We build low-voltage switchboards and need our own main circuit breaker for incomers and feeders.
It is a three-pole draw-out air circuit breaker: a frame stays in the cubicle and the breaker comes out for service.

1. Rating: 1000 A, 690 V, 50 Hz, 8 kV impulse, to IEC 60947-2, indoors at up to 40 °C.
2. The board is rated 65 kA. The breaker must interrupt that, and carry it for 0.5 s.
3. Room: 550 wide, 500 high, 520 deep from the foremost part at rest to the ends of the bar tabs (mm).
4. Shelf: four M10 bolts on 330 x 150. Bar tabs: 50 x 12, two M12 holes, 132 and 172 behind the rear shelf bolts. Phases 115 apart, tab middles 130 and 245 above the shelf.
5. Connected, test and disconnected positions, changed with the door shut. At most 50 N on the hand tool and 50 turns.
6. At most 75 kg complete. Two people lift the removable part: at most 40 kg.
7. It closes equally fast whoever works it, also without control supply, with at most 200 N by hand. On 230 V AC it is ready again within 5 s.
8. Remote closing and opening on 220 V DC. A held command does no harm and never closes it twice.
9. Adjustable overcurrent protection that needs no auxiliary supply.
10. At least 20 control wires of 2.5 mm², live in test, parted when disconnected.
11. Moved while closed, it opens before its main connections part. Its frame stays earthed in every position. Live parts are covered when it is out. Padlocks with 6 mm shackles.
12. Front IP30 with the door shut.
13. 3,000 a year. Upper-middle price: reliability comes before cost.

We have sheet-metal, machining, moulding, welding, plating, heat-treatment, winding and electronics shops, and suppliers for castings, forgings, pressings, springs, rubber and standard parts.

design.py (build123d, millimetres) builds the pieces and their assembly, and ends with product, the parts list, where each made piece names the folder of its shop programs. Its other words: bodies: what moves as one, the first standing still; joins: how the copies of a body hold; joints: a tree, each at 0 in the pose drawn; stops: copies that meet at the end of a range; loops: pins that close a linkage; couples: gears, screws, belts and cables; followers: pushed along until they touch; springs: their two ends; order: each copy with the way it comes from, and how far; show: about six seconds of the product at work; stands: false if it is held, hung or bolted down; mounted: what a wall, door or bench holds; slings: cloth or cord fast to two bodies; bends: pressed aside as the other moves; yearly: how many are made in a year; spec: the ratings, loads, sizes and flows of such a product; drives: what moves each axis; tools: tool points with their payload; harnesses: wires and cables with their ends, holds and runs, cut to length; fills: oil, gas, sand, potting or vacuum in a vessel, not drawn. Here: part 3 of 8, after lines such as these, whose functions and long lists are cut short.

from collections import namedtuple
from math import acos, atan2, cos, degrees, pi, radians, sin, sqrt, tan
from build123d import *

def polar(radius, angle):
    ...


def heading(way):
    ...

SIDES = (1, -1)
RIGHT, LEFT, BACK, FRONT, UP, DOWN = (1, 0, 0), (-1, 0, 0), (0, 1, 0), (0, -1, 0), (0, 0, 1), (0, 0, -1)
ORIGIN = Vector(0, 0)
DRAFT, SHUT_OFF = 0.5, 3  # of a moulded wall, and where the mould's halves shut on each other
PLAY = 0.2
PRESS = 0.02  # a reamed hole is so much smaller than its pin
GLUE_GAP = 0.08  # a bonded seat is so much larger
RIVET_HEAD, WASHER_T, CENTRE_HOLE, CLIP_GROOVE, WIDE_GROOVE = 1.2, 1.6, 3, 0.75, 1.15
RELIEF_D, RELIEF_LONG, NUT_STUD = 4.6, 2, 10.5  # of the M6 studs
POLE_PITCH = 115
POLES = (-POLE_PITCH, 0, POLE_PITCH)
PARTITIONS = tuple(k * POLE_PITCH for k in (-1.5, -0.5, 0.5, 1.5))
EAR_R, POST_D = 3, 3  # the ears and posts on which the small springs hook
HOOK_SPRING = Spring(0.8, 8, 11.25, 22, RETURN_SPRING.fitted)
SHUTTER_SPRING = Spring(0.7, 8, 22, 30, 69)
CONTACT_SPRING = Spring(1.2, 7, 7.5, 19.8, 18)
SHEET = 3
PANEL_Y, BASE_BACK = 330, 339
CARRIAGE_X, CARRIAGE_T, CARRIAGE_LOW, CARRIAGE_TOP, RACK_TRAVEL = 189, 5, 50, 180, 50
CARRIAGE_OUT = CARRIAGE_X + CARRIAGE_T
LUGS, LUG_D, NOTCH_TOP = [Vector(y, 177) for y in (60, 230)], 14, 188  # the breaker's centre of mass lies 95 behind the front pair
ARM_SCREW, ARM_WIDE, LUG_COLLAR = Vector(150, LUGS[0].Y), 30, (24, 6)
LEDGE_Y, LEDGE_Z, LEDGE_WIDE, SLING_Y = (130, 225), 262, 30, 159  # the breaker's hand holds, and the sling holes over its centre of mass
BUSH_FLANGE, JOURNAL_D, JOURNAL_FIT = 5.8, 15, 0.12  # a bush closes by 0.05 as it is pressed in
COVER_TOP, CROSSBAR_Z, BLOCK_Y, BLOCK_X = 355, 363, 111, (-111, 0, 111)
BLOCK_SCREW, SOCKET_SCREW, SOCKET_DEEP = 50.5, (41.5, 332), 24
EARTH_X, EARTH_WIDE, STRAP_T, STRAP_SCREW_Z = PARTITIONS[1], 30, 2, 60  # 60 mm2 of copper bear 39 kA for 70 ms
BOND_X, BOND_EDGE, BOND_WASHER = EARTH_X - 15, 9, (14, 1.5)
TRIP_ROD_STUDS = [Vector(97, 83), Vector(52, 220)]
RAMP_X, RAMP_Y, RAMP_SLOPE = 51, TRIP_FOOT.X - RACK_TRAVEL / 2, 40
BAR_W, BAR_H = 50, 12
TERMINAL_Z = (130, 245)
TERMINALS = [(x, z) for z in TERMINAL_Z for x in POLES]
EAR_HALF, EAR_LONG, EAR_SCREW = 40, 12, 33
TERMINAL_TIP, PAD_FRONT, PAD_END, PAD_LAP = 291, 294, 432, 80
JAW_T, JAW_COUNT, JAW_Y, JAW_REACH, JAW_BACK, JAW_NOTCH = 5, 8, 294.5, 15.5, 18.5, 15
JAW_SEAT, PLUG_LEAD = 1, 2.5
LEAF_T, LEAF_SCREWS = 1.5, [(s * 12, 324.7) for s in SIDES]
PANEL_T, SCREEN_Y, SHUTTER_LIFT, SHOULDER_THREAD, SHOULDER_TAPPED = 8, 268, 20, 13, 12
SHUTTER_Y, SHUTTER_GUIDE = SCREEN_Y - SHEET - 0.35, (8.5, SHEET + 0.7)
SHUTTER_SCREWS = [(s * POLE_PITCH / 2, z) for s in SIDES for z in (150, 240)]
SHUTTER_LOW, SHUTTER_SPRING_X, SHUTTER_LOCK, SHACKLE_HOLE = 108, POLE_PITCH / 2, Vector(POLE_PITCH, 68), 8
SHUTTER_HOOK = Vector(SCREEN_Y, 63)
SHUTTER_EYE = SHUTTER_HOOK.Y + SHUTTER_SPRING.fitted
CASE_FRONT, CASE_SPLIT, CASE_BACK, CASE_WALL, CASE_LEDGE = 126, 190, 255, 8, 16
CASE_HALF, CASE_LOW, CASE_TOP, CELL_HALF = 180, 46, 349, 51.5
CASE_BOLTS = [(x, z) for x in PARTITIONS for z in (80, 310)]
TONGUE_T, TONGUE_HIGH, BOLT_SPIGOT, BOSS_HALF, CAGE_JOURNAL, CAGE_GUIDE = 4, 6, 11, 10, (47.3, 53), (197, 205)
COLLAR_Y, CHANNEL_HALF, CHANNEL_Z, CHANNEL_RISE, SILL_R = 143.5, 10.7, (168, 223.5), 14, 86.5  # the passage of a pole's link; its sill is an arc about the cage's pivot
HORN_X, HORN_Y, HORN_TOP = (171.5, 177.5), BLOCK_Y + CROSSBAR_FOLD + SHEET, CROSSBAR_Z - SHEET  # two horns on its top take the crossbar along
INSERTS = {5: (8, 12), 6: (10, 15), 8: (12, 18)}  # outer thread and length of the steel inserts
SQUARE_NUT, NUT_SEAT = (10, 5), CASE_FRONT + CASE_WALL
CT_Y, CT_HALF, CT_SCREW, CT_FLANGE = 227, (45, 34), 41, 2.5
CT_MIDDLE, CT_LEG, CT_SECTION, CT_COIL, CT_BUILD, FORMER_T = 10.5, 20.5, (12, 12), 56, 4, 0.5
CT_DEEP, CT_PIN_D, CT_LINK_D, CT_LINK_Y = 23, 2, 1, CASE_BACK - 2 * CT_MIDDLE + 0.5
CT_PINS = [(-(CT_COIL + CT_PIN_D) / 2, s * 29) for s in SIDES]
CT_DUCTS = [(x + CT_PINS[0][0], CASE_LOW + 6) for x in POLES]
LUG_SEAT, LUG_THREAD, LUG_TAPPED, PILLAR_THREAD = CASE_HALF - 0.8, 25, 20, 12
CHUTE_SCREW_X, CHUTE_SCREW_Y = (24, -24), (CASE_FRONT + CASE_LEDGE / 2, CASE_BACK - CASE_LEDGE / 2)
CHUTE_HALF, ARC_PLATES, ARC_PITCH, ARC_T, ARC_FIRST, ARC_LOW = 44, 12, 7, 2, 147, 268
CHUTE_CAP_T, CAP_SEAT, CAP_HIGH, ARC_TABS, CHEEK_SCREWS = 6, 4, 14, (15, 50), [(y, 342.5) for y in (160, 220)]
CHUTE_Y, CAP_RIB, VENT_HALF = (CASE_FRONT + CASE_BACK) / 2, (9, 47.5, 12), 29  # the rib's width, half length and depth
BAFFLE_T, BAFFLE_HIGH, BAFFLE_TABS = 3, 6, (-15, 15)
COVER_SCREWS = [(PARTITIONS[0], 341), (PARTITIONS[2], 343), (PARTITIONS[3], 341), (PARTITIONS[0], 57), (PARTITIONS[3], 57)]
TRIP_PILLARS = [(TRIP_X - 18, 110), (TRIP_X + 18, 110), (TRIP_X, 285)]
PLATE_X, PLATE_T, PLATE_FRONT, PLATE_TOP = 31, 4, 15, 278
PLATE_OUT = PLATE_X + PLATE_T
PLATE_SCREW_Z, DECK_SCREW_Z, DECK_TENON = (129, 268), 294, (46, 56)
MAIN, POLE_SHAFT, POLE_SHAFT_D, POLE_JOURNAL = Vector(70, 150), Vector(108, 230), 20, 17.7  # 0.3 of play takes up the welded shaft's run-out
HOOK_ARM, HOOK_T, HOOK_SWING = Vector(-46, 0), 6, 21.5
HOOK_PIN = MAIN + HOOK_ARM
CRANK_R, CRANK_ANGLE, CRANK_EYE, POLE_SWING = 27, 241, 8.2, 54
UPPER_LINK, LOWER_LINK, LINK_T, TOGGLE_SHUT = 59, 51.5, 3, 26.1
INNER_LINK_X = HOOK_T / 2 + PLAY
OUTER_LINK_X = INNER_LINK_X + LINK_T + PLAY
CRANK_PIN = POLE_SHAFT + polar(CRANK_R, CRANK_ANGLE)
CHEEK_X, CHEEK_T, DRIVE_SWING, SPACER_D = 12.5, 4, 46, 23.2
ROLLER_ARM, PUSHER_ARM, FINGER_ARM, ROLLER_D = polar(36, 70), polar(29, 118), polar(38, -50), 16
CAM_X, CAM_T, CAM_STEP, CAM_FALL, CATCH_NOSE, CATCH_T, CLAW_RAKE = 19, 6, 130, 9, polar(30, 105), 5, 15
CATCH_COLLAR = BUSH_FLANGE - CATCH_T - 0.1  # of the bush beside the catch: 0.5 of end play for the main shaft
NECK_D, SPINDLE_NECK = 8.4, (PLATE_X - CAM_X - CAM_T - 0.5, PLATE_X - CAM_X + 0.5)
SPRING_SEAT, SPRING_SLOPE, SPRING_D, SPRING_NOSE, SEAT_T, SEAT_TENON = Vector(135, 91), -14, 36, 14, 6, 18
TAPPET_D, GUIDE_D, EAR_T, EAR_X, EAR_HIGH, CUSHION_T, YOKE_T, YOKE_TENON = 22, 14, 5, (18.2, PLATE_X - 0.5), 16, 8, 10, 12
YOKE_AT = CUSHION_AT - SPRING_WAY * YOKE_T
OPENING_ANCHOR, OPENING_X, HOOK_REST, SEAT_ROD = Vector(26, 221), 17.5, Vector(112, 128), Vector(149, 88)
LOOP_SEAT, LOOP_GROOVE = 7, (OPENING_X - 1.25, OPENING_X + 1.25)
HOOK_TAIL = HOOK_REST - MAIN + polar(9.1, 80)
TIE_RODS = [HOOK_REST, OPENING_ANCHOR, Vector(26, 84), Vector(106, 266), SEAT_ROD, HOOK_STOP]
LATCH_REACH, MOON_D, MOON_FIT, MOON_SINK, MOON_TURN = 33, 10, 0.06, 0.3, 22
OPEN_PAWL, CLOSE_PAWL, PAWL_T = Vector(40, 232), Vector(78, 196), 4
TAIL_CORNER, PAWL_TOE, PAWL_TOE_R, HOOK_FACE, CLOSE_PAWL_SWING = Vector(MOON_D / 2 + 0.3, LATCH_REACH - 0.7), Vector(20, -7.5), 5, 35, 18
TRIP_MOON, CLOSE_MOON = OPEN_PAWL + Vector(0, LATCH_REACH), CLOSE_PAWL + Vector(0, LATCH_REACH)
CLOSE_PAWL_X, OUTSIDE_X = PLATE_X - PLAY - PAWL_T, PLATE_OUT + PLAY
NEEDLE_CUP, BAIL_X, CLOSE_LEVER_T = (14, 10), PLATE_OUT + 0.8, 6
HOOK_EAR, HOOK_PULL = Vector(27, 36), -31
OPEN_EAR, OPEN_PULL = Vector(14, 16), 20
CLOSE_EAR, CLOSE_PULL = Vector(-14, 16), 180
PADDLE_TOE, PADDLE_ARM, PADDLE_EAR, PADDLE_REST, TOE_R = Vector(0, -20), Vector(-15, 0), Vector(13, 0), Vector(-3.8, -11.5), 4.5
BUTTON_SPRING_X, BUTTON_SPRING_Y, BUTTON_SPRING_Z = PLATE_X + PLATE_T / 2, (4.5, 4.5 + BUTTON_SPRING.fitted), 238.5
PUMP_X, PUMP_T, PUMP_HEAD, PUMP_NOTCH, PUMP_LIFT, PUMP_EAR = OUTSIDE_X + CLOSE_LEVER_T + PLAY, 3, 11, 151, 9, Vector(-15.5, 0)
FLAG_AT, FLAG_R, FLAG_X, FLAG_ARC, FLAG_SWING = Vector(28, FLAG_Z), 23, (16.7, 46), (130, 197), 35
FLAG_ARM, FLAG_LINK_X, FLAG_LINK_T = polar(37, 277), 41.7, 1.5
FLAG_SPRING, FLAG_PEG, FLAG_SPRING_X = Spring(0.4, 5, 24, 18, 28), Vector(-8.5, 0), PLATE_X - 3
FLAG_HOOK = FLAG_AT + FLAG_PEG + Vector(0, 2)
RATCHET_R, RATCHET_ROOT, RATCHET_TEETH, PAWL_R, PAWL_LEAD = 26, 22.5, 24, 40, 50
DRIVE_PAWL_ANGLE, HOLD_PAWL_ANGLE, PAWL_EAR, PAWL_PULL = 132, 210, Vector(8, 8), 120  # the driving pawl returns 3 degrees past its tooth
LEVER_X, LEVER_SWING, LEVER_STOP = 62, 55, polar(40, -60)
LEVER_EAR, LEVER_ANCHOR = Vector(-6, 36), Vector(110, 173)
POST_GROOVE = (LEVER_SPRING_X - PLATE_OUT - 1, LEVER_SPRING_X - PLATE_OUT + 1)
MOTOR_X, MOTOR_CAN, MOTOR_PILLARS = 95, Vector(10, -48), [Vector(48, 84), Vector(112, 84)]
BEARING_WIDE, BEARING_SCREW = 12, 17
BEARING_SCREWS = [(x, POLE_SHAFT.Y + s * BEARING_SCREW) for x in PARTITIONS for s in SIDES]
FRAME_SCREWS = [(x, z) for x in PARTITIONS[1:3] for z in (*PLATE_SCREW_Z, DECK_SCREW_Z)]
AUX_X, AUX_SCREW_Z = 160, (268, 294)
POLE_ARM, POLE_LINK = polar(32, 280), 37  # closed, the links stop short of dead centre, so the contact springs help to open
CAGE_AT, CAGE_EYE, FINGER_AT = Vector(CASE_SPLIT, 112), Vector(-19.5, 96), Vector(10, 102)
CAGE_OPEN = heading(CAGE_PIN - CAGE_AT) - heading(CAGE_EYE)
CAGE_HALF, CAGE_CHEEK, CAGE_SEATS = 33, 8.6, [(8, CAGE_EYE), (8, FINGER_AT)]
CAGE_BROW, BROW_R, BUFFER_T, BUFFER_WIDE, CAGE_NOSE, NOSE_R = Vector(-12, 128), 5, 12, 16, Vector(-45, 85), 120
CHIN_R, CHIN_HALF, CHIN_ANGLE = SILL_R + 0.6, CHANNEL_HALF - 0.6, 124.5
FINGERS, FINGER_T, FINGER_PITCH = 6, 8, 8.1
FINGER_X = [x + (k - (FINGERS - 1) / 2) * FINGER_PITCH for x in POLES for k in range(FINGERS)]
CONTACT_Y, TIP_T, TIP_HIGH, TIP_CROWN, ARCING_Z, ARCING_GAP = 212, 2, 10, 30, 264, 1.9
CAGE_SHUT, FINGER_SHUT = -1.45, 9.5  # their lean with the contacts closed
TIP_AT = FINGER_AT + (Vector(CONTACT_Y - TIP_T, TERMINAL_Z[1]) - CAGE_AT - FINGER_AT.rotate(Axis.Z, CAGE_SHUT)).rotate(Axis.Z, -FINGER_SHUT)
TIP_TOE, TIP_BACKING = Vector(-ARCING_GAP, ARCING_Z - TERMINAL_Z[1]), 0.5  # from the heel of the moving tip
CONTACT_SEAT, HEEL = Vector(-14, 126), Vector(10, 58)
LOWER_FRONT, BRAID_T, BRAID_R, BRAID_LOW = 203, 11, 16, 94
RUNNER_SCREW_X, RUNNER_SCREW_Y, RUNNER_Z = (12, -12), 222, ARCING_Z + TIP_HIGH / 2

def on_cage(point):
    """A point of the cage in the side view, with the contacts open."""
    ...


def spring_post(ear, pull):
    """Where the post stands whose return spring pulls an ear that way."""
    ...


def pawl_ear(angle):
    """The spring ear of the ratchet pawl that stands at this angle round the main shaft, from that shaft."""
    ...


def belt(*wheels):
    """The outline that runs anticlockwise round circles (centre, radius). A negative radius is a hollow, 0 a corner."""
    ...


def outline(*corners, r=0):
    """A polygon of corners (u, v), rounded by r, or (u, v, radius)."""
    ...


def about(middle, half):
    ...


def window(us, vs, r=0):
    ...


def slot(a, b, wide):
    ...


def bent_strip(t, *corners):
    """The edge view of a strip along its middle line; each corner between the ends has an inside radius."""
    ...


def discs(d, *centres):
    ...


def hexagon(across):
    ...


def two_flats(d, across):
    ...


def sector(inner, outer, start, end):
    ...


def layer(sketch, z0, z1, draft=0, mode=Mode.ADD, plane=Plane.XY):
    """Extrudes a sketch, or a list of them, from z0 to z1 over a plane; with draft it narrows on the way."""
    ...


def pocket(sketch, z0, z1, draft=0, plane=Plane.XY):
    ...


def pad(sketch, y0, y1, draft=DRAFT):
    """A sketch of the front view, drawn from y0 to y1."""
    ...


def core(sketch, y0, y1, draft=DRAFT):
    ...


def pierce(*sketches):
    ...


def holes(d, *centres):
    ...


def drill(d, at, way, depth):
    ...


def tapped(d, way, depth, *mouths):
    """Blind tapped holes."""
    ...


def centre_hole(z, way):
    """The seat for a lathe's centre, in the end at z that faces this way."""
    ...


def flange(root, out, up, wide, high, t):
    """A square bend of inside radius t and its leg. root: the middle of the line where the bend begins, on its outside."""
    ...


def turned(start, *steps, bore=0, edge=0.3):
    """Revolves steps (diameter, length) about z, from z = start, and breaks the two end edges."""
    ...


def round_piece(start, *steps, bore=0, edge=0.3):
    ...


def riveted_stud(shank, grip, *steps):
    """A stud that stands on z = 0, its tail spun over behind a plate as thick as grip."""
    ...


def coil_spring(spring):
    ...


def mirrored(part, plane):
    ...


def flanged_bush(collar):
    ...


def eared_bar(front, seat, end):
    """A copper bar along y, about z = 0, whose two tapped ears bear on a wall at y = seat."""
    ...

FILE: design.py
def make_jaw():
    """Drawn in the side view above the bar's middle: the nose bears on the breaker's terminal, the heel in the pad's seat."""
    face = BAR_H / 2
    with BuildPart() as jaw:
        with BuildSketch():
            add(discs(13, (-JAW_REACH, face + 6.5)))
            add(discs(10, (JAW_REACH, face + 4)))
            add(outline((-JAW_REACH, face + 0.6), (JAW_REACH, face + 0.6), (JAW_REACH + 2, face + 8), (8, JAW_BACK, 4), (-JAW_REACH, JAW_BACK)))
        extrude(amount=JAW_T)
        pierce(window(about(0, LEAF_T / 2 + PLAY), (JAW_NOTCH, JAW_BACK + 1)))
    return jaw.part


def make_jaw_spring():
    """A comb with a tongue for each jaw, as fitted; free, the tongues stand 1.5 lower and each presses with 35 N."""
    foot, back, riser, r = (BAR_H + LEAF_T) / 2, JAW_BACK + 2 + LEAF_T / 2, JAW_REACH + 6, 1.5 * LEAF_T
    half = (JAW_COUNT * JAW_T - LEAF_T) / 2
    with BuildPart() as comb:
        layer(bent_strip(LEAF_T, (0, JAW_NOTCH), (0, back, r), (riser, back, r), (riser, foot, r), (PANEL_Y - JAW_Y, foot)), -half, half)
        slits = [(k - JAW_COUNT / 2) * JAW_T for k in range(1, JAW_COUNT)]
        core([slot((-5, z), (riser - 7, z), LEAF_T) for z in slits], 0, back + LEAF_T, 0)
        core(discs(5.3, *[(y - JAW_Y, x) for x, y in LEAF_SCREWS]), 0, foot + LEAF_T, 0)
    return comb.part


def terminal_windows():
    return [window(about(x, BAR_W / 2 + 3), about(z, BAR_H / 2 + 3), 2) for x, z in TERMINALS]


def make_screen():
    with BuildPart() as screen:
        extrude(window(about(0, 166), (57, 284), 4), SHEET)
        pierce(*terminal_windows())
        holes(5.3, *SHUTTER_SCREWS)
        holes(SHACKLE_HOLE, SHUTTER_LOCK)
        holes(3, *[(s * SHUTTER_SPRING_X, SHUTTER_HOOK.Y) for s in SIDES])
        pierce(*[window(about(s * SHUTTER_SPRING_X, 5), (SHUTTER_HOOK.Y + 4, SHUTTER_EYE + 4), 2) for s in SIDES])
    return screen.part


def make_shutter():
    """Drawn open, its two ears on the carriage plates. Shut, it is padlocked to the screen by its tongue."""
    right = [(160, SHUTTER_LOW), (160, CARRIAGE_TOP), (198, CARRIAGE_TOP), (198, 215), (160, 235), (160, 282)]
    eye = SHUTTER_LOCK + Vector(0, SHUTTER_LIFT)
    tongue = [(eye.X - 12, SHUTTER_LOW), (eye.X - 12, eye.Y - 10), (eye.X + 12, eye.Y - 10), (eye.X + 12, SHUTTER_LOW)]
    with BuildPart() as shutter:
        extrude(outline(*right, *[(-x, z) for x, z in reversed(right)], *tongue, r=3), SHEET)
        pierce(*terminal_windows(), *[slot((x, z), (x, z + SHUTTER_LIFT), SHUTTER_GUIDE[0] + 0.5) for x, z in SHUTTER_SCREWS])
        holes(3, *[(s * SHUTTER_SPRING_X, SHUTTER_EYE) for s in SIDES])
        pierce(*[window(about(s * SHUTTER_SPRING_X, 5), (SHUTTER_LOW - 5, SHUTTER_EYE - 4), 3) for s in SIDES])
        holes(SHACKLE_HOLE, eye)
    return shutter.part


def make_shutter_spring():
    return coil_spring(SHUTTER_SPRING)


# ---------------------------------------------------------------- Breaker: case and poles


def case_half(face):
    """Three pole cells from the parting to the outer face at y = face, open at the top for the arc chutes. The walls are thicker round bolts and pivots,
    and ribs beside each cage take the force between the poles in a short circuit."""
    way = 1 if face > CASE_SPLIT else -1
    inside = face - way * CASE_WALL
    pad(window(about(0, CASE_HALF), (CASE_LOW, CASE_TOP), 3), CASE_SPLIT, face)
    add(pole_cells(face), mode=Mode.SUBTRACT)
    core([window(about(x, CELL_HALF - 1), (CASE_LOW + 13, 324), 4) for x in POLES], face - way * CASE_LEDGE, inside)
    boss = POLE_PITCH / 2 - BOSS_HALF
    pad([window((x + s * reach, x + s * (CELL_HALF + 2)), zs) for x in POLES for s in SIDES for reach, zs in ((boss, (70, 122)), (boss, (300, 320)), (CAGE_HALF + 0.1, CAGE_GUIDE))], inside, CASE_SPLIT)


def case_tongues(play):
    """Along each wall and round each bolt. They locate the halves, and lengthen the way from pole to pole through the joint to 23."""
    with BuildSketch() as tongues:
        add([window(about(x, TONGUE_T / 2 + play), (CASE_LOW + 12 - play, CASE_TOP - 4 + play), 1) for x in PARTITIONS])
        add(discs(BOLT_SPIGOT + play, *CASE_BOLTS))
    return tongues.sketch


def link_passage(half, low, high, y0, sill=0):
    """From the collar's mouth to y0, its roof rising over the pole crank."""
    long = COLLAR_Y - y0
    with BuildPart() as passage:
        pad([window(about(x, half), (low, high + 2 * CHANNEL_RISE)) for x in POLES], COLLAR_Y, y0, -DRAFT)
        roof = high + CHANNEL_RISE * long / (COLLAR_Y - CASE_FRONT)
        pocket(outline((y0, roof), (COLLAR_Y, high), (COLLAR_Y, CASE_TOP), (y0, CASE_TOP)), -CASE_HALF, CASE_HALF, plane=Plane.YZ)
        if sill:
            pocket(discs(2 * sill, CAGE_AT), -CASE_HALF, CASE_HALF, plane=Plane.YZ)
    return passage.part


def arm_seats():
    with BuildPart() as seats:
        for s in SIDES:
            layer(window((CASE_FRONT, LUGS[1].X + 12), (ARM_SCREW.Y - ARM_WIDE / 2 - 0.3, LEDGE_Z)), s * LUG_SEAT, s * (LUG_SEAT + 30), plane=Plane.YZ)
    return seats.part


def pole_cells(face):
    with BuildPart() as cells:
        pad([window(about(x, CELL_HALF), (CASE_LOW + 12, CASE_TOP + 10), 4) for x in POLES], CASE_SPLIT, face + (CASE_LEDGE if face < CASE_SPLIT else -CASE_LEDGE))
    return cells.part


def horn_flats():
    """The room behind each horn, which is drawn to the back."""
    with BuildPart() as flats:
        pad([window((s * (HORN_X[0] - 0.8), s * (CASE_HALF + 2)), (CASE_TOP - 1.5, HORN_TOP + 2)) for s in SIDES], CASE_SPLIT, HORN_Y)
    return flats.part


def case_seats(face, lug, chute_y):
    """The cages' half bearings, the ducts for the transformers' leads, the trip ramp's groove, and the seats of two lug arms and three chutes."""
    for x in POLES:
        pocket(discs(10.2, CAGE_AT), *about(x, CAGE_JOURNAL[1] + 0.7), plane=Plane.YZ)
    tapped(INSERTS[5][0], DOWN, 14, *[(x + u, chute_y, CASE_TOP) for x in POLES for u in CHUTE_SCREW_X])
    core(discs(7, *CT_DUCTS), face, CASE_SPLIT)
    core(window(about(RAMP_X + SHEET / 2, 4), (CASE_LOW - 5, CASE_LOW + 9), 1.5), face, CASE_SPLIT)
    core([window((s * (LUG_SEAT - 24), s * (LUG_SEAT - 7)), about(lug.Y, 5.5), 2) for s in SIDES], face, face + (11 if face < CASE_SPLIT else -11))
    add(arm_seats(), mode=Mode.SUBTRACT)
    for s in SIDES:
        tapped(INSERTS[8][0], (-s, 0, 0), LUG_TAPPED, (s * LUG_SEAT, lug.X, lug.Y))


def lug_bosses(lug):
    return [window((s * (LUG_SEAT - 30), s * (CASE_HALF - 6)), about(lug.Y, 12.5), 3) for s in SIDES]


def make_front_case():
    inside = CASE_FRONT + CASE_WALL
    with BuildPart() as case:
        case_half(CASE_FRONT)
        pad(window(about(0, 43), (CASE_LOW + 6, 126), 6), inside, 167)  # houses the foot of the closing spring
        pad(window(about(0, CELL_HALF + 2), about(SEAT_ROD.Y, 14), 2), inside, 165)
        core(window(about(0, 37.5), (60, 120), 2), CASE_FRONT, 161)
        core(window(about(0, 48), about(SEAT_ROD.Y, 8), 2), CASE_FRONT, 158)
        core([window(about(x, 4), (91, 116), 3) for x in PARTITIONS[1:3]], CASE_FRONT, 167)
        pad(discs(13, *TRIP_PILLARS), inside, CASE_FRONT + PILLAR_THREAD + 8)
        pad(lug_bosses(ARM_SCREW), inside, ARM_SCREW.X + 12)
        pad([window(about(x, BOSS_HALF - 0.1), zs, 3) for x in PARTITIONS[1:3] for zs in ((118, PLATE_SCREW_Z[0] + 10), (CAGE_GUIDE[0] + 2, DECK_SCREW_Z + 12))], inside, CASE_FRONT + 28)
        pad([window((s * (PARTITIONS[3] - BOSS_HALF + 1), s * PARTITIONS[3]), (CAGE_GUIDE[0] + 2, POLE_SHAFT.Y + BEARING_SCREW + 9), 3) for s in SIDES], inside, CASE_FRONT + 25)
        # a collar round each pole's link, which the cage's nose plugs from the parting of the arcing tips to fully open
        add(link_passage(CHANNEL_HALF + 4.5, CHANNEL_Z[0] + 5, CHANNEL_Z[1] + 5.5, inside))
        add(link_passage(CHANNEL_HALF, *CHANNEL_Z, CASE_FRONT, SILL_R), mode=Mode.SUBTRACT)
        pad(case_tongues(0), CASE_SPLIT, CASE_SPLIT + TONGUE_HIGH)
        pad([window([s * x for x in HORN_X], (CASE_TOP - 3, HORN_TOP), 1) for s in SIDES], HORN_Y, CASE_FRONT)
        add(horn_flats(), mode=Mode.SUBTRACT)
        case_seats(CASE_FRONT, ARM_SCREW, CHUTE_SCREW_Y[0])
        core([window(about(x, SQUARE_NUT[0] / 2 + 0.25), about(z, SQUARE_NUT[0] / 2 + 0.25), 0.6) for x, z in CASE_BOLTS], CASE_FRONT, NUT_SEAT)
        core(discs(7.7, *CASE_BOLTS), CASE_SPLIT + TONGUE_HIGH, NUT_SEAT)
        core(discs(9, (BOND_X, PLATE_SCREW_Z[0])), CASE_FRONT, CASE_FRONT + 3.5, 5)  # clears the tip of the earth bond's screw
        tapped(6, BACK, PILLAR_THREAD + 1.5, *[(x, CASE_FRONT, z) for x, z in COVER_SCREWS + TRIP_PILLARS])
        tapped(INSERTS[6][0], BACK, 17, *[(x, CASE_FRONT, z) for x, z in FRAME_SCREWS])
        tapped(INSERTS[5][0], BACK, 15, *[(x, CASE_FRONT, z) for x, z in BEARING_SCREWS])
        tapped(5, BACK, 16, *[(PARTITIONS[3], CASE_FRONT, z) for z in AUX_SCREW_Z])
        tapped(4, BACK, 10, *[(x + s * SOCKET_SCREW[0], CASE_FRONT, SOCKET_SCREW[1]) for x in BLOCK_X for s in SIDES])
    return case.part


def make_rear_case():
    low, high = TERMINAL_Z
    with BuildPart() as case:
        case_half(CASE_BACK)
        chamfer(case.faces().sort_by(Axis.Y)[-1].outer_wire().edges(), 1.5)
        pad([window(about(x, CELL_HALF + 2), about(low, CT_SCREW + 6)) for x in POLES], CASE_BACK - CASE_WALL, CT_Y - CASE_WALL)
        pad(lug_bosses(LUGS[1]), CASE_BACK - CASE_WALL, LUGS[1].X - 12)
        core([window(about(x, CT_HALF[0] + 1), about(low, CT_HALF[1] + 1), 4) for x in POLES], CASE_BACK, CT_Y)  # for the current transformers
        core([window(about(s * x, half), (low - 36, low + 34), 2) for s in SIDES for x, half in ((POLE_PITCH / 2, 6), (169.5, 3.5))], CASE_BACK, CT_Y)
        core([window(about(x, 3.5), (low - 34, low - 9), 2) for x in PARTITIONS[1:3]], CT_Y, CASE_SPLIT + TONGUE_HIGH + CASE_WALL)
        for z, face in ((low, CT_Y), (high, CASE_BACK)):
            core([window(about(x, BAR_W / 2 + 0.3), about(z, BAR_H / 2 + 0.3)) for x in POLES], face, face - CASE_WALL)
            core(discs(6.7, *[(x + s * EAR_SCREW, z) for x in POLES for s in SIDES]), face, face - CASE_WALL)
        case_seats(CASE_BACK, LUGS[1], CHUTE_SCREW_Y[1])
        core(discs(7.7, *CASE_BOLTS), CASE_SPLIT, CASE_BACK)
        core(case_tongues(PLAY), CASE_SPLIT, CASE_SPLIT + TONGUE_HIGH + PLAY)
        tapped(5, FRONT, 12, (EARTH_X, CASE_BACK, STRAP_SCREW_Z))
        tapped(5, FRONT, 11, *[(x, CASE_BACK, low + s * CT_SCREW) for x in POLES for s in SIDES])
    return case.part


def make_earth_strap():
    """A screw of its own bonds it to the mechanism's side plate. It runs under the case, where the cradle's earth spring slides on it."""
    front, low, back = CASE_FRONT - PLATE_T - STRAP_T / 2, CASE_LOW - STRAP_T / 2, CASE_BACK + STRAP_T / 2
    with BuildPart() as strap:
        layer(bent_strip(STRAP_T, (front, PLATE_SCREW_Z[0] + 9), (front, low, STRAP_T), (back, low, STRAP_T), (back, STRAP_SCREW_Z + 8)), *about(0, EARTH_WIDE / 2), plane=Plane.YZ)
        pad(window((BOND_X - BOND_EDGE - EARTH_X, 0), about(PLATE_SCREW_Z[0], 9)), *about(front, STRAP_T / 2), 0)
        core(discs(6.6, (0, PLATE_SCREW_Z[0]), (BOND_X - EARTH_X, PLATE_SCREW_Z[0])), *about(front, STRAP_T), 0)
        core(discs(5.5, (0, STRAP_SCREW_Z)), *about(back, STRAP_T), 0)
    return strap.part


def make_right_lug_arm():
    """Screwed to the side of the case, it carries the front lug well ahead of the breaker's centre of mass. The breaker is lifted by its ledge, by hand or on a shackle."""
    (low, high), (front, back), fold = about(ARM_SCREW.Y, ARM_WIDE / 2), LEDGE_Y, LEDGE_Z - 2 * SHEET
    nose, tail = LUGS[0].X - 11, LUGS[1].X + 11
    with BuildPart() as arm:
        extrude(outline((nose, low), (tail, low), (tail, high), (back, high + 16), (back, fold, 0), (front, fold, 0), (front, high), (nose, high), r=4), SHEET)
        holes(8.2, *LUGS)
        pierce(slot(*[ARM_SCREW + Vector(s * 0.5, 0) for s in SIDES], 8.2))
        flange(((front + back) / 2, fold, 0), BACK, UP, back - front, LEDGE_WIDE, SHEET)
        drill(11, (SLING_Y, LEDGE_Z, LEDGE_WIDE - 11), FRONT, SHEET)
    return arm.part


def make_left_lug_arm():
    return mirrored(make_right_lug_arm(), Plane.XY)


def make_lug_collar():
    """Gives the lug a wide foot, and the carriage plate a shoulder on its inside."""
    return round_piece(0, LUG_COLLAR, bore=8.1, edge=1)


def make_carrying_lug():
    neck = CARRIAGE_OUT + 0.6 - LUG_SEAT - SHEET - LUG_COLLAR[1]
    with BuildPart() as lug:
        turned(-LUG_THREAD, (8, LUG_THREAD), (LUG_D, neck), (20, 4), edge=0.6)
        pocket(hexagon(6), neck + 4, neck - 1)
    return lug.part


def cage_gap():
    """The room for the fingers, which leaves the cage its front wall and the stop for their heels."""
    with BuildPart() as gap:
        extrude(outline((-30, -20), (30, -20), (30, 140), (-9, 140), (-9, 120), (-4, 119), (-4, 69.4), (1, 69), (1, 63), (-11.5, 62), (-11.5, 46), (-30, 45.5)), CAGE_HALF, both=True)
        layer(window((-25, 145), about(0, CAGE_HALF - CAGE_CHEEK + 0.3)), 30, -30, DRAFT, Mode.INTERSECT, Plane.YZ)
    return gap.part


def plug_end(terminal):
    """The lead-in that spreads the jaws."""
    chamfer(terminal.edges().filter_by(Axis.X).group_by(Axis.Y)[-1], PLUG_LEAD)


def make_upper_terminal():
    with BuildPart() as terminal:
        eared_bar(CONTACT_Y + TIP_T, CASE_BACK - CASE_WALL, TERMINAL_TIP)
        plug_end(terminal)
        holes(5, *[(x, RUNNER_SCREW_Y) for x in RUNNER_SCREW_X])
    return terminal.part


def make_lower_terminal():
    with BuildPart() as terminal:
        eared_bar(LOWER_FRONT, CT_Y - CASE_WALL, TERMINAL_TIP)
        plug_end(terminal)
    return terminal.part


def fixed_pad():
    with BuildPart() as contact:
        extrude(window((0, TIP_T), about(0, TIP_HIGH / 2)), BAR_W / 2, both=True)
    return contact.part


def make_fixed_contact():
    return fixed_pad()


def tip_back(beyond=0):
    """The two ends of the flat on which a tip is brazed, from its heel."""
    return [TIP_TOE * (v / TIP_TOE.Y) - Vector(TIP_BACKING, 0) for v in about(TIP_TOE.Y / 2, (TIP_TOE.Y + TIP_HIGH) / 2 + beyond)]


def make_finger_tip():
    """A heel-and-toe contact. The toe makes first and breaks last, and takes the arc; closed, the finger has rocked on the heel through 3 of wipe and lifted the toe off."""
    rim = TIP_T - TIP_CROWN + sqrt(TIP_CROWN**2 - TIP_HIGH**2 / 4)
    heel, toe = [[at + Vector(rim, -TIP_HIGH / 2), at + Vector(TIP_T, 0), at + Vector(rim, TIP_HIGH / 2)] for at in (ORIGIN, TIP_TOE)]
    with BuildPart() as tip:
        with BuildSketch():
            with BuildLine():
                ThreePointArc(*heel)
                Line(heel[-1], toe[0])
                ThreePointArc(*toe)
                Polyline(toe[-1], *reversed(tip_back()), heel[0])
            make_face()
        extrude(amount=FINGER_T / 2, both=True)
    return tip.part


def make_arcing_contact():
    return fixed_pad()


def make_arcing_block():
    """Carries the arcing contact and the runner on the upper terminal; its top is z = 0."""
    with BuildPart() as block:
        layer(window(about(0, BAR_W / 2), about(0, RUNNER_SCREW_Y - CONTACT_Y - TIP_T)), 0, TERMINAL_Z[1] + BAR_H / 2 - RUNNER_Z)
        holes(5.2, *[(x, 0) for x in RUNNER_SCREW_X])
    return block.part


def make_arc_runner():
    """Leads the arc from the arcing contact up behind the last plate; its screws stand on y = 0."""
    with BuildPart() as runner:
        extrude(window(about(0, 22), (-8, 9)), ARC_T)
        holes(5.5, *[(x, 0) for x in RUNNER_SCREW_X])
        flange((0, 9, 0), BACK, UP, 44, 57, ARC_T)
    return runner.part


def make_contact_finger():
    """From the cage's pivot: foot for the braid, land for the tip, and arcing horn. Its eye lies near the tip, so the force of a short circuit presses the contact shut."""
    land = [TIP_AT + end.rotate(Axis.Z, -FINGER_SHUT) for end in tip_back(0.5)]
    with BuildPart() as finger:
        extrude(outline((1, HEEL.Y, 1), (16.5, HEEL.Y, 1), (19, 80, 10), (19, 109, 10), (16.5, 122, 2), *land, (14, 159, 4), (-2, 159, 1.5), (-3, 153, 1.5),
                        (4, 147, 3), (4, 118, 10), (1, 109, 10)), FINGER_T / 2, both=True)
        holes(8.1, FINGER_AT)
    return finger.part


def make_braid():
    """A slack loop from each finger's heel, 120 long for 21 of travel; all are pressed into one foot under the lower terminal."""
    top, foot = on_cage(HEEL), Vector(LOWER_FRONT + 8, TERMINAL_Z[0] - BAR_H / 2)
    leg = foot.X - 2 * BRAID_R - 4
    with BuildPart() as tail:
        with BuildLine() as path:
            FilletPolyline(foot, (foot.X, BRAID_LOW), (leg, BRAID_LOW), top + polar(9, CAGE_OPEN - 90), top, radius=BRAID_R)
        with BuildSketch(Plane(foot, x_dir=RIGHT, z_dir=FRONT)):
            Rectangle(BRAID_T, FINGER_T - 0.4)
        sweep(path=path.line)
    with BuildPart() as braid:
        extrude(window(about(foot.X, BRAID_T / 2 + 0.5), (foot.Y, foot.Y - 4)), BAR_W / 2, both=True)
        with Locations(*[(0, 0, x) for x in FINGER_X[FINGERS:2 * FINGERS]]):
            add(tail.part)
    return braid.part


def moulded_cage():
    """From its pivot, about the middle of the pole; the mould parts at x = 0. The link lies in a blind slot of its nose, which shuts the arc chamber to the front."""
    front, lean, chin = CAGE_BROW.X - BROW_R, 30 * tan(radians(DRAFT)), polar(SILL_R, CHIN_ANGLE)
    with BuildPart() as eye:
        with BuildSketch():
            add(outline((CAGE_NOSE.X, CAGE_NOSE.Y, 5), polar(SILL_R + 3, CHIN_ANGLE), chin, (front + 1, chin.Y), (front + 1, NOSE_R), (CAGE_NOSE.X + 4, NOSE_R)))
            Circle(NOSE_R, mode=Mode.INTERSECT)
            Circle(CHIN_R, mode=Mode.SUBTRACT)
            add(outline((front - 1, CHIN_R), (front, 46), (front + 1, 46), (front + 1, CHIN_R)))  # draft under the nose
        extrude(amount=11, both=True)
        layer(window((40, NOSE_R + 6), about(0, CHIN_HALF)), front + 1, chin.X - 3, DRAFT, Mode.INTERSECT, Plane.YZ)
    with BuildPart() as cage:
        extrude(belt((ORIGIN, 7.5), ((14.5, 30), -10), ((13, 67), 6), ((10, 104), 9), ((0, 128.3), 5), (CAGE_BROW, BROW_R), ((front + 10, 46), 10), ((-18, 22), -10)), CAGE_HALF + 1, both=True)
        sides = [(-30, lean - CAGE_HALF), (0, -CAGE_HALF), (30, lean - CAGE_HALF)]
        layer(outline(*sides, *[(-u, -v) for u, v in sides]), -140, 20, mode=Mode.INTERSECT, plane=Plane.XZ)
        add(cage_gap(), mode=Mode.SUBTRACT)
        add(eye.part)
        for s in SIDES:
            layer(discs(13, ORIGIN), s * (CAGE_HALF - 1), s * CAGE_JOURNAL[0])
            layer(discs(10, ORIGIN), s * CAGE_HALF, s * CAGE_JOURNAL[1])
        pocket(window((CAGE_EYE.Y - 8.2, CAGE_EYE.Y + 13), about(0, INNER_LINK_X + 0.3)), CAGE_NOSE.X - 1, CAGE_EYE.X + 8, DRAFT, Plane.YZ)
        pocket(discs(7.3, *[(CONTACT_SEAT.Y, x) for x in FINGER_X[FINGERS:2 * FINGERS]]), CONTACT_SEAT.X + 5, CONTACT_SEAT.X, DRAFT, Plane.YZ)
    return cage.part


def make_contact_cage():
    with BuildPart() as cage:
        add(moulded_cage())
        pocket([discs(d - PRESS, at) for d, at in CAGE_SEATS], -CAGE_HALF, CAGE_HALF)
    return cage.part


def make_opening_buffer():
    """Takes the blow of the opening cage; the side plates stop the crank pin 2 further on."""
    with BuildPart() as buffer:
        extrude(window(about(0, BUFFER_WIDE / 2), about(0, 12.5)), BUFFER_T)
    return buffer.part


def make_contact_spring():
    return coil_spring(CONTACT_SPRING)


def plain_link(long, wide, t, eyes=(8.1, 8.1)):
    with BuildPart() as link:
        extrude(slot(ORIGIN, (long, 0), wide), t)
        holes(eyes[0], ORIGIN)
        holes(eyes[1], (long, 0))
    return link.part


def make_pole_link():
    return plain_link(POLE_LINK, 15, HOOK_T)


def make_arc_plate():
    """Its notch draws the arc in; two tabs on each edge stand in the chute's cheeks."""
    with BuildPart() as plate:
        with BuildSketch():
            add(outline((-CHUTE_HALF, 0), (-29, 0, 2), (-24, 14, 4), (0, 38, 3), (24, 14, 4), (29, 0, 2), (CHUTE_HALF, 0), (CHUTE_HALF, 65), (-CHUTE_HALF, 65)))
            with Locations(*[(0, v) for v in ARC_TABS]):
                Rectangle(2 * (CHUTE_HALF + SHEET), 10)
        extrude(amount=ARC_T / 2, both=True)
    return plate.part

def make_chute_cheek():
    with BuildPart() as cheek:
        extrude(window((CASE_FRONT + CASE_LEDGE + 1, CASE_BACK - CASE_LEDGE - 1), (ARC_LOW - 4, CASE_TOP), 2), SHEET)
        pierce(*[window(about(ARC_FIRST + k * ARC_PITCH, ARC_T / 2 + 0.05), about(ARC_LOW + v, 5.05)) for k in range(ARC_PLATES) for v in ARC_TABS])
        pierce(*[window(about(CHUTE_Y + y, 5.15), about(CASE_TOP - CAP_RIB[2] - BAFFLE_T / 2, BAFFLE_T / 2 + 0.15)) for y in BAFFLE_TABS])
        holes(3.2, *CHEEK_SCREWS)
    return cheek.part


def vent_slots(shift):
    """A pair for each arc plate, so many pitches behind it."""
    return [window((s * 3, s * VENT_HALF), about(ARC_FIRST + (k + shift) * ARC_PITCH, 2), 1) for s in SIDES for k in range(ARC_PLATES)]


def make_chute_baffle():
    """An insulating grille whose bars carry the arc plates on upward, so the arc can't strike over them; the gas zigzags from its slots to the cap's.
    Its rim bears on the cap's ribs at z = 0, and its spine on the cap."""
    long = about(CHUTE_Y, CAP_RIB[1])
    with BuildPart() as baffle:
        with BuildSketch() as rim:
            add(window(about(0, CHUTE_HALF - 0.1), long, 1))
            with Locations(*[(0, CHUTE_Y + y) for y in BAFFLE_TABS]):
                Rectangle(2 * (CHUTE_HALF + SHEET), 10)
        extrude(rim.sketch, -BAFFLE_T)
        layer(window(about(0, CHUTE_HALF - CAP_RIB[0] - 0.5), long, 1), 0, BAFFLE_HIGH, 1)
        layer(window(about(0, 2), about(CHUTE_Y, CAP_RIB[1] - 1), 1), BAFFLE_HIGH, CAP_RIB[2], 1)
        pocket(vent_slots(0.5), BAFFLE_HIGH, -BAFFLE_T, 1)
    return baffle.part


def make_chute_cap():
    """Lies on the case at z = 0, ribbed and screwed down for 6 bar. The gas leaves upward through its slots; the pegs of the raised connectors pass beside the grille."""
    screws, long = [(x, y) for x in CHUTE_SCREW_X for y in CHUTE_SCREW_Y], about(CHUTE_Y, CAP_RIB[1])
    with BuildPart() as cap:
        layer(window(about(0, CELL_HALF + 4), (CASE_FRONT + 1, CASE_BACK - 1), 4), 0, CHUTE_CAP_T, 2)
        layer(window(about(0, VENT_HALF + 3.5), long, 2), CHUTE_CAP_T, CAP_HIGH, 1)
        for s in SIDES:
            layer(window((s * (CHUTE_HALF - CAP_RIB[0]), s * CHUTE_HALF), long), 0, -CAP_RIB[2], DRAFT)
            layer(window(about(s * CELL_HALF, 2.5), long, 1), CHUTE_CAP_T, CAP_HIGH, DRAFT)
            for y, z in CHEEK_SCREWS:
                drill(2.3, (s * CHUTE_HALF, y, z - CASE_TOP), (-s, 0, 0), CAP_RIB[0])
        pocket(vent_slots(1), CAP_HIGH, 0, 1)
        pocket([slot((x, y), (x, y + (10 if y > CHUTE_Y else -10)), 10.5) for x, y in screws], CHUTE_CAP_T, CAP_SEAT, 2)
        holes(5.5, *screws)
    return cap.part


def make_transformer_case():
    """A ring trough round the lower terminal, open to -z; z = 0 lies on the back of the case."""
    with BuildPart() as case:
        layer(window(about(0, CT_HALF[0] + 4), about(0, CT_SCREW + 6), 6), 0, CT_FLANGE, DRAFT)
        layer(window(about(0, CT_HALF[0]), about(0, CT_HALF[1]), 4), 0, -CT_DEEP, DRAFT)
        pocket(window(about(0, CT_HALF[0] - 2), about(0, CT_HALF[1] - 2), 2), -CT_DEEP, 0, DRAFT)
        layer(window(about(0, BAR_W / 2 + 2.6), about(0, BAR_H / 2 + 2.6)), 0, -CT_DEEP, DRAFT)
        pocket(window(about(0, BAR_W / 2 + 0.8), about(0, BAR_H / 2 + 0.8)), -CT_DEEP, CT_FLANGE, DRAFT)
        holes(5.5, *[(0, s * CT_SCREW) for s in SIDES])
        holes(CT_PIN_D + GLUE_GAP, *CT_PINS)
    return case.part


def make_transformer_core():
    """One of two halves, which meet inside the coils."""
    inner, outer = about(CT_LEG, CT_SECTION[1] / 2)
    end = CT_COIL / 2 + 1
    with BuildPart() as stack:
        layer(outline((0, -outer), (end + CT_SECTION[1], -outer, 2), (end + CT_SECTION[1], outer, 2), (0, outer)), *about(-CT_MIDDLE, CT_SECTION[0] / 2))
        pierce(window(about(0, end), about(0, inner), 1))
    return stack.part


def round_leg(inner, outer):
    """A sleeve along z, between two distances from a long leg of the core."""
    with BuildPart() as sleeve:
        for off, mode in ((outer, Mode.ADD), (inner, Mode.SUBTRACT)):
            extrude(window(*[about(0, size / 2 + off) for size in CT_SECTION], off), CT_COIL / 2, both=True, mode=mode)
    return sleeve.part


def make_coil_former():
    return round_leg(0, FORMER_T)


def make_transformer_coil():
    """1,000 turns; two in series give 0.5 A at 1000 A, and read true to 10 kA when hot."""
    return round_leg(FORMER_T, FORMER_T + CT_BUILD)


def make_coil_link():
    """Joins the right ends of the two coils."""
    return round_piece(-CT_LEG - 4, (CT_LINK_D, 2 * (CT_LEG + 4)), edge=0)


def make_transformer_pin():
    """Brings a coil's left end out through the floor of the case."""
    return round_piece(-8, (CT_PIN_D, 14), edge=0)


def make_pole_shaft():
    half = PARTITIONS[3] - BEARING_WIDE / 2 - PLAY
    land = POLE_PITCH - BEARING_WIDE - 2 * PLAY
    journal = (POLE_JOURNAL, BEARING_WIDE + 2 * PLAY)
    return round_piece(-half - journal[1], journal, (POLE_SHAFT_D, land), journal, (POLE_SHAFT_D, land), journal, (POLE_SHAFT_D, land), journal, edge=0.8)


def make_pole_crank():
    toggle = polar(CRANK_R, CRANK_ANGLE)
    with BuildPart() as crank:
        extrude(belt((ORIGIN, 15), (toggle, 8), (POLE_ARM, 8)), LINK_T)
        holes(POLE_SHAFT_D + 0.1, ORIGIN)
        holes(CRANK_EYE, toggle, POLE_ARM)
    return crank.part


def make_bearing_half():
    """The joint is on x = 0; the back is cored out round the bore."""
    deep, screws = CASE_FRONT - POLE_SHAFT.X, [(s * BEARING_SCREW, 0) for s in SIDES]
    with BuildPart() as hollow:
        layer(window(about(0, BEARING_SCREW - 5.5), about(0, BEARING_WIDE / 2 - 3), 1), deep, 1, 1, plane=Plane.YZ)
        holes(POLE_SHAFT_D + 4, ORIGIN)
    with BuildPart() as half:
        layer(slot(*screws, BEARING_WIDE), 0, deep, DRAFT, plane=Plane.YZ)
        holes(POLE_SHAFT_D - 2, ORIGIN)
        add(hollow.part, mode=Mode.SUBTRACT)
        pocket(discs(5.6, *screws), deep, 0, DRAFT, Plane.YZ)
    return half.part


def clipped_pin(half):
    """A headed 8 mm pin through links that reach to half on each side, grooved for a clip."""
    return round_piece(-half - 1.6, (11, 1.5), (8, 2 * half + PLAY), (6, CLIP_GROOVE), (8, 1.4))


def make_link_pin():
    return clipped_pin(INNER_LINK_X + LINK_T)


def make_knee_pin():
    return clipped_pin(OUTER_LINK_X + LINK_T)


def make_crank_pin():
    """Joins toggle and pole shaft, and carries the opening springs and the flag's link."""
    links, shoulder = OUTER_LINK_X + LINK_T + 0.1, FLAG_LINK_X - 0.1
    first, last = LOOP_GROOVE
    end = [(6, CLIP_GROOVE), (8, first - links - CLIP_GROOVE), (LOOP_SEAT, last - first), (8, shoulder - last), (5, FLAG_LINK_T + PLAY), (4, CLIP_GROOVE), (5, 1.5)]
    return round_piece(-links - sum(length for _, length in end), *reversed(end), (8, 2 * links), *end)


# ---------------------------------------------------------------- Breaker: stored-energy mechanism


def side_plate(s, foot=34):
    """A side plate in the side view, from z = 0 outward to z = s x its thickness. foot: the reach of its lower flange."""
    fold, stop, notch = CASE_FRONT - 2 * PLATE_T, CRANK_PIN.X - 6, BUTTON_SPRING_Y[1]
    layer(outline((PLATE_FRONT - 4, 76, 4), (158, 76, 6), (158, 100, 6), (fold, 112, 3), (fold, 145, 2), (124, 147, 2), (124, 180, 2), (stop, 180, 3), (stop, 246, 3), (fold, 250, 3), (fold, PLATE_TOP),
                  (notch, PLATE_TOP, 2), (notch, 229, 1), (PLATE_FRONT + 4, 229, 2), (PLATE_FRONT, 205, 10), (PLATE_FRONT, 175, 10), (PLATE_FRONT - 7, HOOK_PIN.Y, 30), (PLATE_FRONT - 4, 125, 10)), 0, s * PLATE_T)
    layer(outline(*[(notch + u, BUTTON_SPRING_Z + v) for u, v in ((-5, -0.6), (0, -1.7), (0, 1.7), (-5, 0.6))]), 0, s * PLATE_T)  # finds and seats the button's spring
    holes(19, MAIN)
    holes(MOON_D, CLOSE_MOON)
    holes(NEEDLE_CUP[0] - PRESS, TRIP_MOON)
    holes(8.1, HOOK_PIN)
    holes(6.1, *TIE_RODS, OPEN_PAWL, FLAG_AT)
    holes(4.1, *anchor_rods())
    pierce(window((-2 * PLAY, SEAT_T), about(0, SEAT_TENON / 2 + 0.05)).moved(Location(SPRING_SEAT, SPRING_SLOPE)))
    pierce(window((0, YOKE_T + 0.3), about(-EAR_HIGH / 2, YOKE_TENON / 2 + 0.1)).moved(Location(YOKE_AT, SPRING_SLOPE)))
    for z, reach in zip(PLATE_SCREW_Z, (foot, 34)):
        flange((fold, z, 0), RIGHT, (0, 0, s), 20, reach, PLATE_T)
        drill(6.6, (CASE_FRONT, z, s * (POLE_PITCH / 2 - PLATE_X)), LEFT, PLATE_T)


def anchor_rods():
    return [spring_post(MAIN + HOOK_EAR, HOOK_PULL), spring_post(OPEN_PAWL + OPEN_EAR, OPEN_PULL)]


def left_posts():
    """The spring posts and rests of the two paddles."""
    return [spring_post(TRIP_MOON + PADDLE_EAR, -90), spring_post(CLOSE_MOON - PADDLE_EAR, -90), TRIP_MOON + PADDLE_REST, CLOSE_MOON + Vector(PADDLE_REST.X, -PADDLE_REST.Y)]


def right_posts():
    """Inside, the closing pawl's spring post, rest and stop and the flag's spring post; outside, those of the holding and anti-pump pawls."""
    return [spring_post(CLOSE_PAWL + CLOSE_EAR, CLOSE_PULL), CLOSE_PAWL + Vector(-18.4, 25), CLOSE_PAWL + Vector(-22.7, 0.6).rotate(Axis.Z, -CLOSE_PAWL_SWING),
            FLAG_HOOK - Vector(0, FLAG_SPRING.fitted - 2),
            spring_post(MAIN + pawl_ear(HOLD_PAWL_ANGLE), HOLD_PAWL_ANGLE + PAWL_PULL), spring_post(CLOSE_MOON + PUMP_EAR, -90)]


def make_right_side_plate():
    with BuildPart() as plate:
        side_plate(1)
        layer(window(DECK_TENON, about(PLATE_TOP, SHEET), 1), 0, PLATE_T)  # locates the release deck
        pierce(window(about(CLOSE_MOON.X - PADDLE_ARM.X, 5), about(PLATE_TOP, 4), 1))  # clears a screw of the closing release
        holes(6.1, CLOSE_PAWL, MAIN + polar(PAWL_R, HOLD_PAWL_ANGLE), LEVER_ANCHOR, *TRIP_ROD_STUDS, *MOTOR_PILLARS)
        holes(8.1, MAIN + LEVER_STOP)
        holes(POST_D, *right_posts())
    return plate.part


def make_left_side_plate():
    with BuildPart() as plate:
        side_plate(-1, BOND_EDGE - BOND_X - PLATE_X)
        drill(6, (CASE_FRONT, PLATE_SCREW_Z[0], BOND_X + PLATE_X), LEFT, PLATE_T)
        holes(POST_D, *left_posts())
    return plate.part


def make_tie_rod():
    end = [(RELIEF_D, RELIEF_LONG), (6, NUT_STUD - RELIEF_LONG)]
    return round_piece(-PLATE_X - NUT_STUD, *reversed(end), (10, 2 * PLATE_X), *end, edge=0.6)


def make_anchor_rod():
    """A return spring hooks into the groove at its middle."""
    end = [(6, PLATE_X - 1.1), (4, PLATE_T + 0.1)]
    return round_piece(-PLATE_OUT, *reversed(end), (POST_D, 2), *end)


def make_pawl_shaft():
    end = [(9, WIDE_GROOVE), (10, PLATE_X - HOOK_T / 2 - PLAY - WIDE_GROOVE), (6, PLATE_T + 0.1)]
    return round_piece(-PLATE_OUT, *reversed(end), (10, HOOK_T + PLAY), *end)


def make_lever_spindle():
    """One of the two stubs on which the drive lever rocks, with 1,550 N each; the cam's crest passes through its neck."""
    first, last = SPINDLE_NECK
    return riveted_stud(8, PLATE_T, (22, first), (NECK_D, last - first), (11, PLATE_X - CHEEK_X - CHEEK_T - PLAY - last), (9, CHEEK_T + PLAY))


def make_pawl_stud():
    return riveted_stud(6, PLATE_T, (8, PAWL_T + 0.3), (12, 1.4))


def make_lever_post():
    """Ends the charging lever's stroke."""
    return riveted_stud(8, PLATE_T, (16, LEVER_X - 1 - PLATE_OUT), (8, PLATE_T + 1))


def make_spring_post():
    """The charging lever's spring hooks into its groove."""
    return riveted_stud(6, PLATE_T, (8, POST_GROOVE[0]), (6, POST_GROOVE[1] - POST_GROOVE[0]), (8, 1.5))


def make_main_shaft():
    """Flats key the cams and the catch, and on the long end the ratchet wheels and the motor."""
    left, right, end = -CAM_X - CAM_T, CAM_X + CAM_T + CATCH_T, MOTOR_X + 28
    with BuildPart() as shaft:
        turned(-PLATE_OUT, (JOURNAL_D - JOURNAL_FIT, PLATE_OUT + left), (18, right - left), (JOURNAL_D - JOURNAL_FIT, end - right), edge=0.6)
        for s in SIDES:
            pocket(window(about(0, 10), (s * 6, s * 10)), OUTSIDE_X, end)
            for seat in ((-CAM_X, left), (CAM_X, right)):
                pocket(window(about(0, 10), (s * 7.5, s * 10)), *seat)
        centre_hole(end, 1)
    return shaft.part


def make_charging_cam():
    """A spiral of arcs, then a fall to the step: the charged spring presses the catch on the closing pawl with 10 N m, twice the shaft's friction."""
    roller, fall_r, foot, arcs = HOOK_ARM + ROLLER_ARM, 40, CAM_STEP + 320, 8
    low, push = (HOOK_ARM + ROLLER_ARM.rotate(Axis.Z, -DRIVE_SWING)).length - ROLLER_D / 2 - 0.4, heading(roller) - CAM_FALL
    step, rest, crest = [roller - polar(fall_r + ROLLER_D / 2 + 0.02, push) + polar(fall_r, push + turn) for turn in (-6.5, 0, 10.5)]
    spiral = [polar(crest.length - (crest.length - low) * (k / (2 * arcs)) ** 1.2, heading(crest) + (foot - heading(crest)) * k / (2 * arcs)) for k in range(2 * arcs + 1)]
    with BuildPart() as cam:
        with BuildSketch():
            with BuildLine():
                ThreePointArc(step, rest, crest)
                for k in range(arcs):
                    ThreePointArc(*spiral[2 * k:2 * k + 3])
                CenterArc(ORIGIN, low, foot, CAM_STEP + 360 - foot)
                Line(polar(low, CAM_STEP), step)
            make_face()
        extrude(amount=CAM_T)
        pierce(two_flats(18.05, 15.05))
    return cam.part


def make_closing_catch():
    with BuildPart() as catch:
        extrude(belt((ORIGIN, 14), (CATCH_NOSE, 4), ((-14, 15), -6)), CATCH_T)
        pierce(two_flats(18.05, 15.05))
    return catch.part


def make_catch_bush():
    return flanged_bush(CATCH_COLLAR)


def make_hook_spacer():
    """Once the buffers have taken the spring's blow, the drive lever's cheek runs out on it, before the roller can strike the cam."""
    return round_piece(0, (SPACER_D, CAM_X - HOOK_T / 2 - PLAY), bore=18.1)


def make_trip_hook():
    """The toggle hangs on its short arm, and the shut knee rests in its bay; its nose bears on the opening pawl, and its tail swings between two tie rods."""
    knee, bay = HOOK_ARM + polar(UPPER_LINK, TOGGLE_SHUT), TOGGLE_SHUT + 0.25
    touch = OPEN_PAWL + PAWL_TOE - MAIN + polar(PAWL_TOE_R + 0.03, HOOK_FACE - 90)
    crest, chin = [touch + polar(long, HOOK_FACE) for long in (3.5, -5)]
    with BuildPart() as hook:
        with BuildSketch():
            add(belt((HOOK_ARM, 7.5), ((-30, -17), -12), (ORIGIN, 14.5)))
            add(belt((ORIGIN, 8), (HOOK_TAIL, 4)))
            add(outline((6, -5), (24, -5), (24, 37, 10), (17, 55, 6), polar(crest.length, 72), crest, chin, (-14, 56.9), knee, (3, 21, 3), (-30, 5)))
            add(sector(crest.length - 3, crest.length, 72, heading(crest)))
            add(slot(HOOK_EAR - Vector(8, 0), HOOK_EAR, 2 * EAR_R))
            with Locations(HOOK_ARM):
                add(sector(UPPER_LINK - 4.3, UPPER_LINK + 4.3, bay, 80), mode=Mode.SUBTRACT)
        extrude(amount=HOOK_T)
        holes(18.1, ORIGIN)
        holes(8.1, HOOK_ARM)
        holes(8.6, HOOK_ARM + polar(UPPER_LINK, bay))
        holes(2.5, HOOK_EAR)
    return hook.part


def make_hook_spring():
    return coil_spring(HOOK_SPRING)


def make_upper_link():
    """The drive lever pushes on its horn, which slips under the pusher when the hook lets go: the breaker trips free."""
    pusher = PUSHER_ARM.rotate(Axis.Z, -DRIVE_SWING - TOGGLE_SHUT)
    horn = pusher + polar(9.4, heading(pusher) - 95)
    with BuildPart() as link:
        extrude(belt((ORIGIN, 7.5), ((UPPER_LINK, 0), 7.5), ((44, 10.5), -6), (horn, 5)), LINK_T)
        holes(8.1, ORIGIN, (UPPER_LINK, 0))
    return link.part


def make_lower_link():
    return plain_link(LOWER_LINK, 15, LINK_T)


def make_drive_cheek():
    with BuildPart() as cheek:
        extrude(belt((ORIGIN, 10), (FINGER_ARM, 8), (ROLLER_ARM, 8), (PUSHER_ARM, 5.5)), CHEEK_T)
        holes(9.1, ORIGIN)
        holes(SPACER_D + 0.05, -HOOK_ARM.rotate(Axis.Z, DRIVE_SWING))  # its seat on the hook spacer
        holes(6.1, FINGER_ARM, ROLLER_ARM, PUSHER_ARM)
    return cheek.part
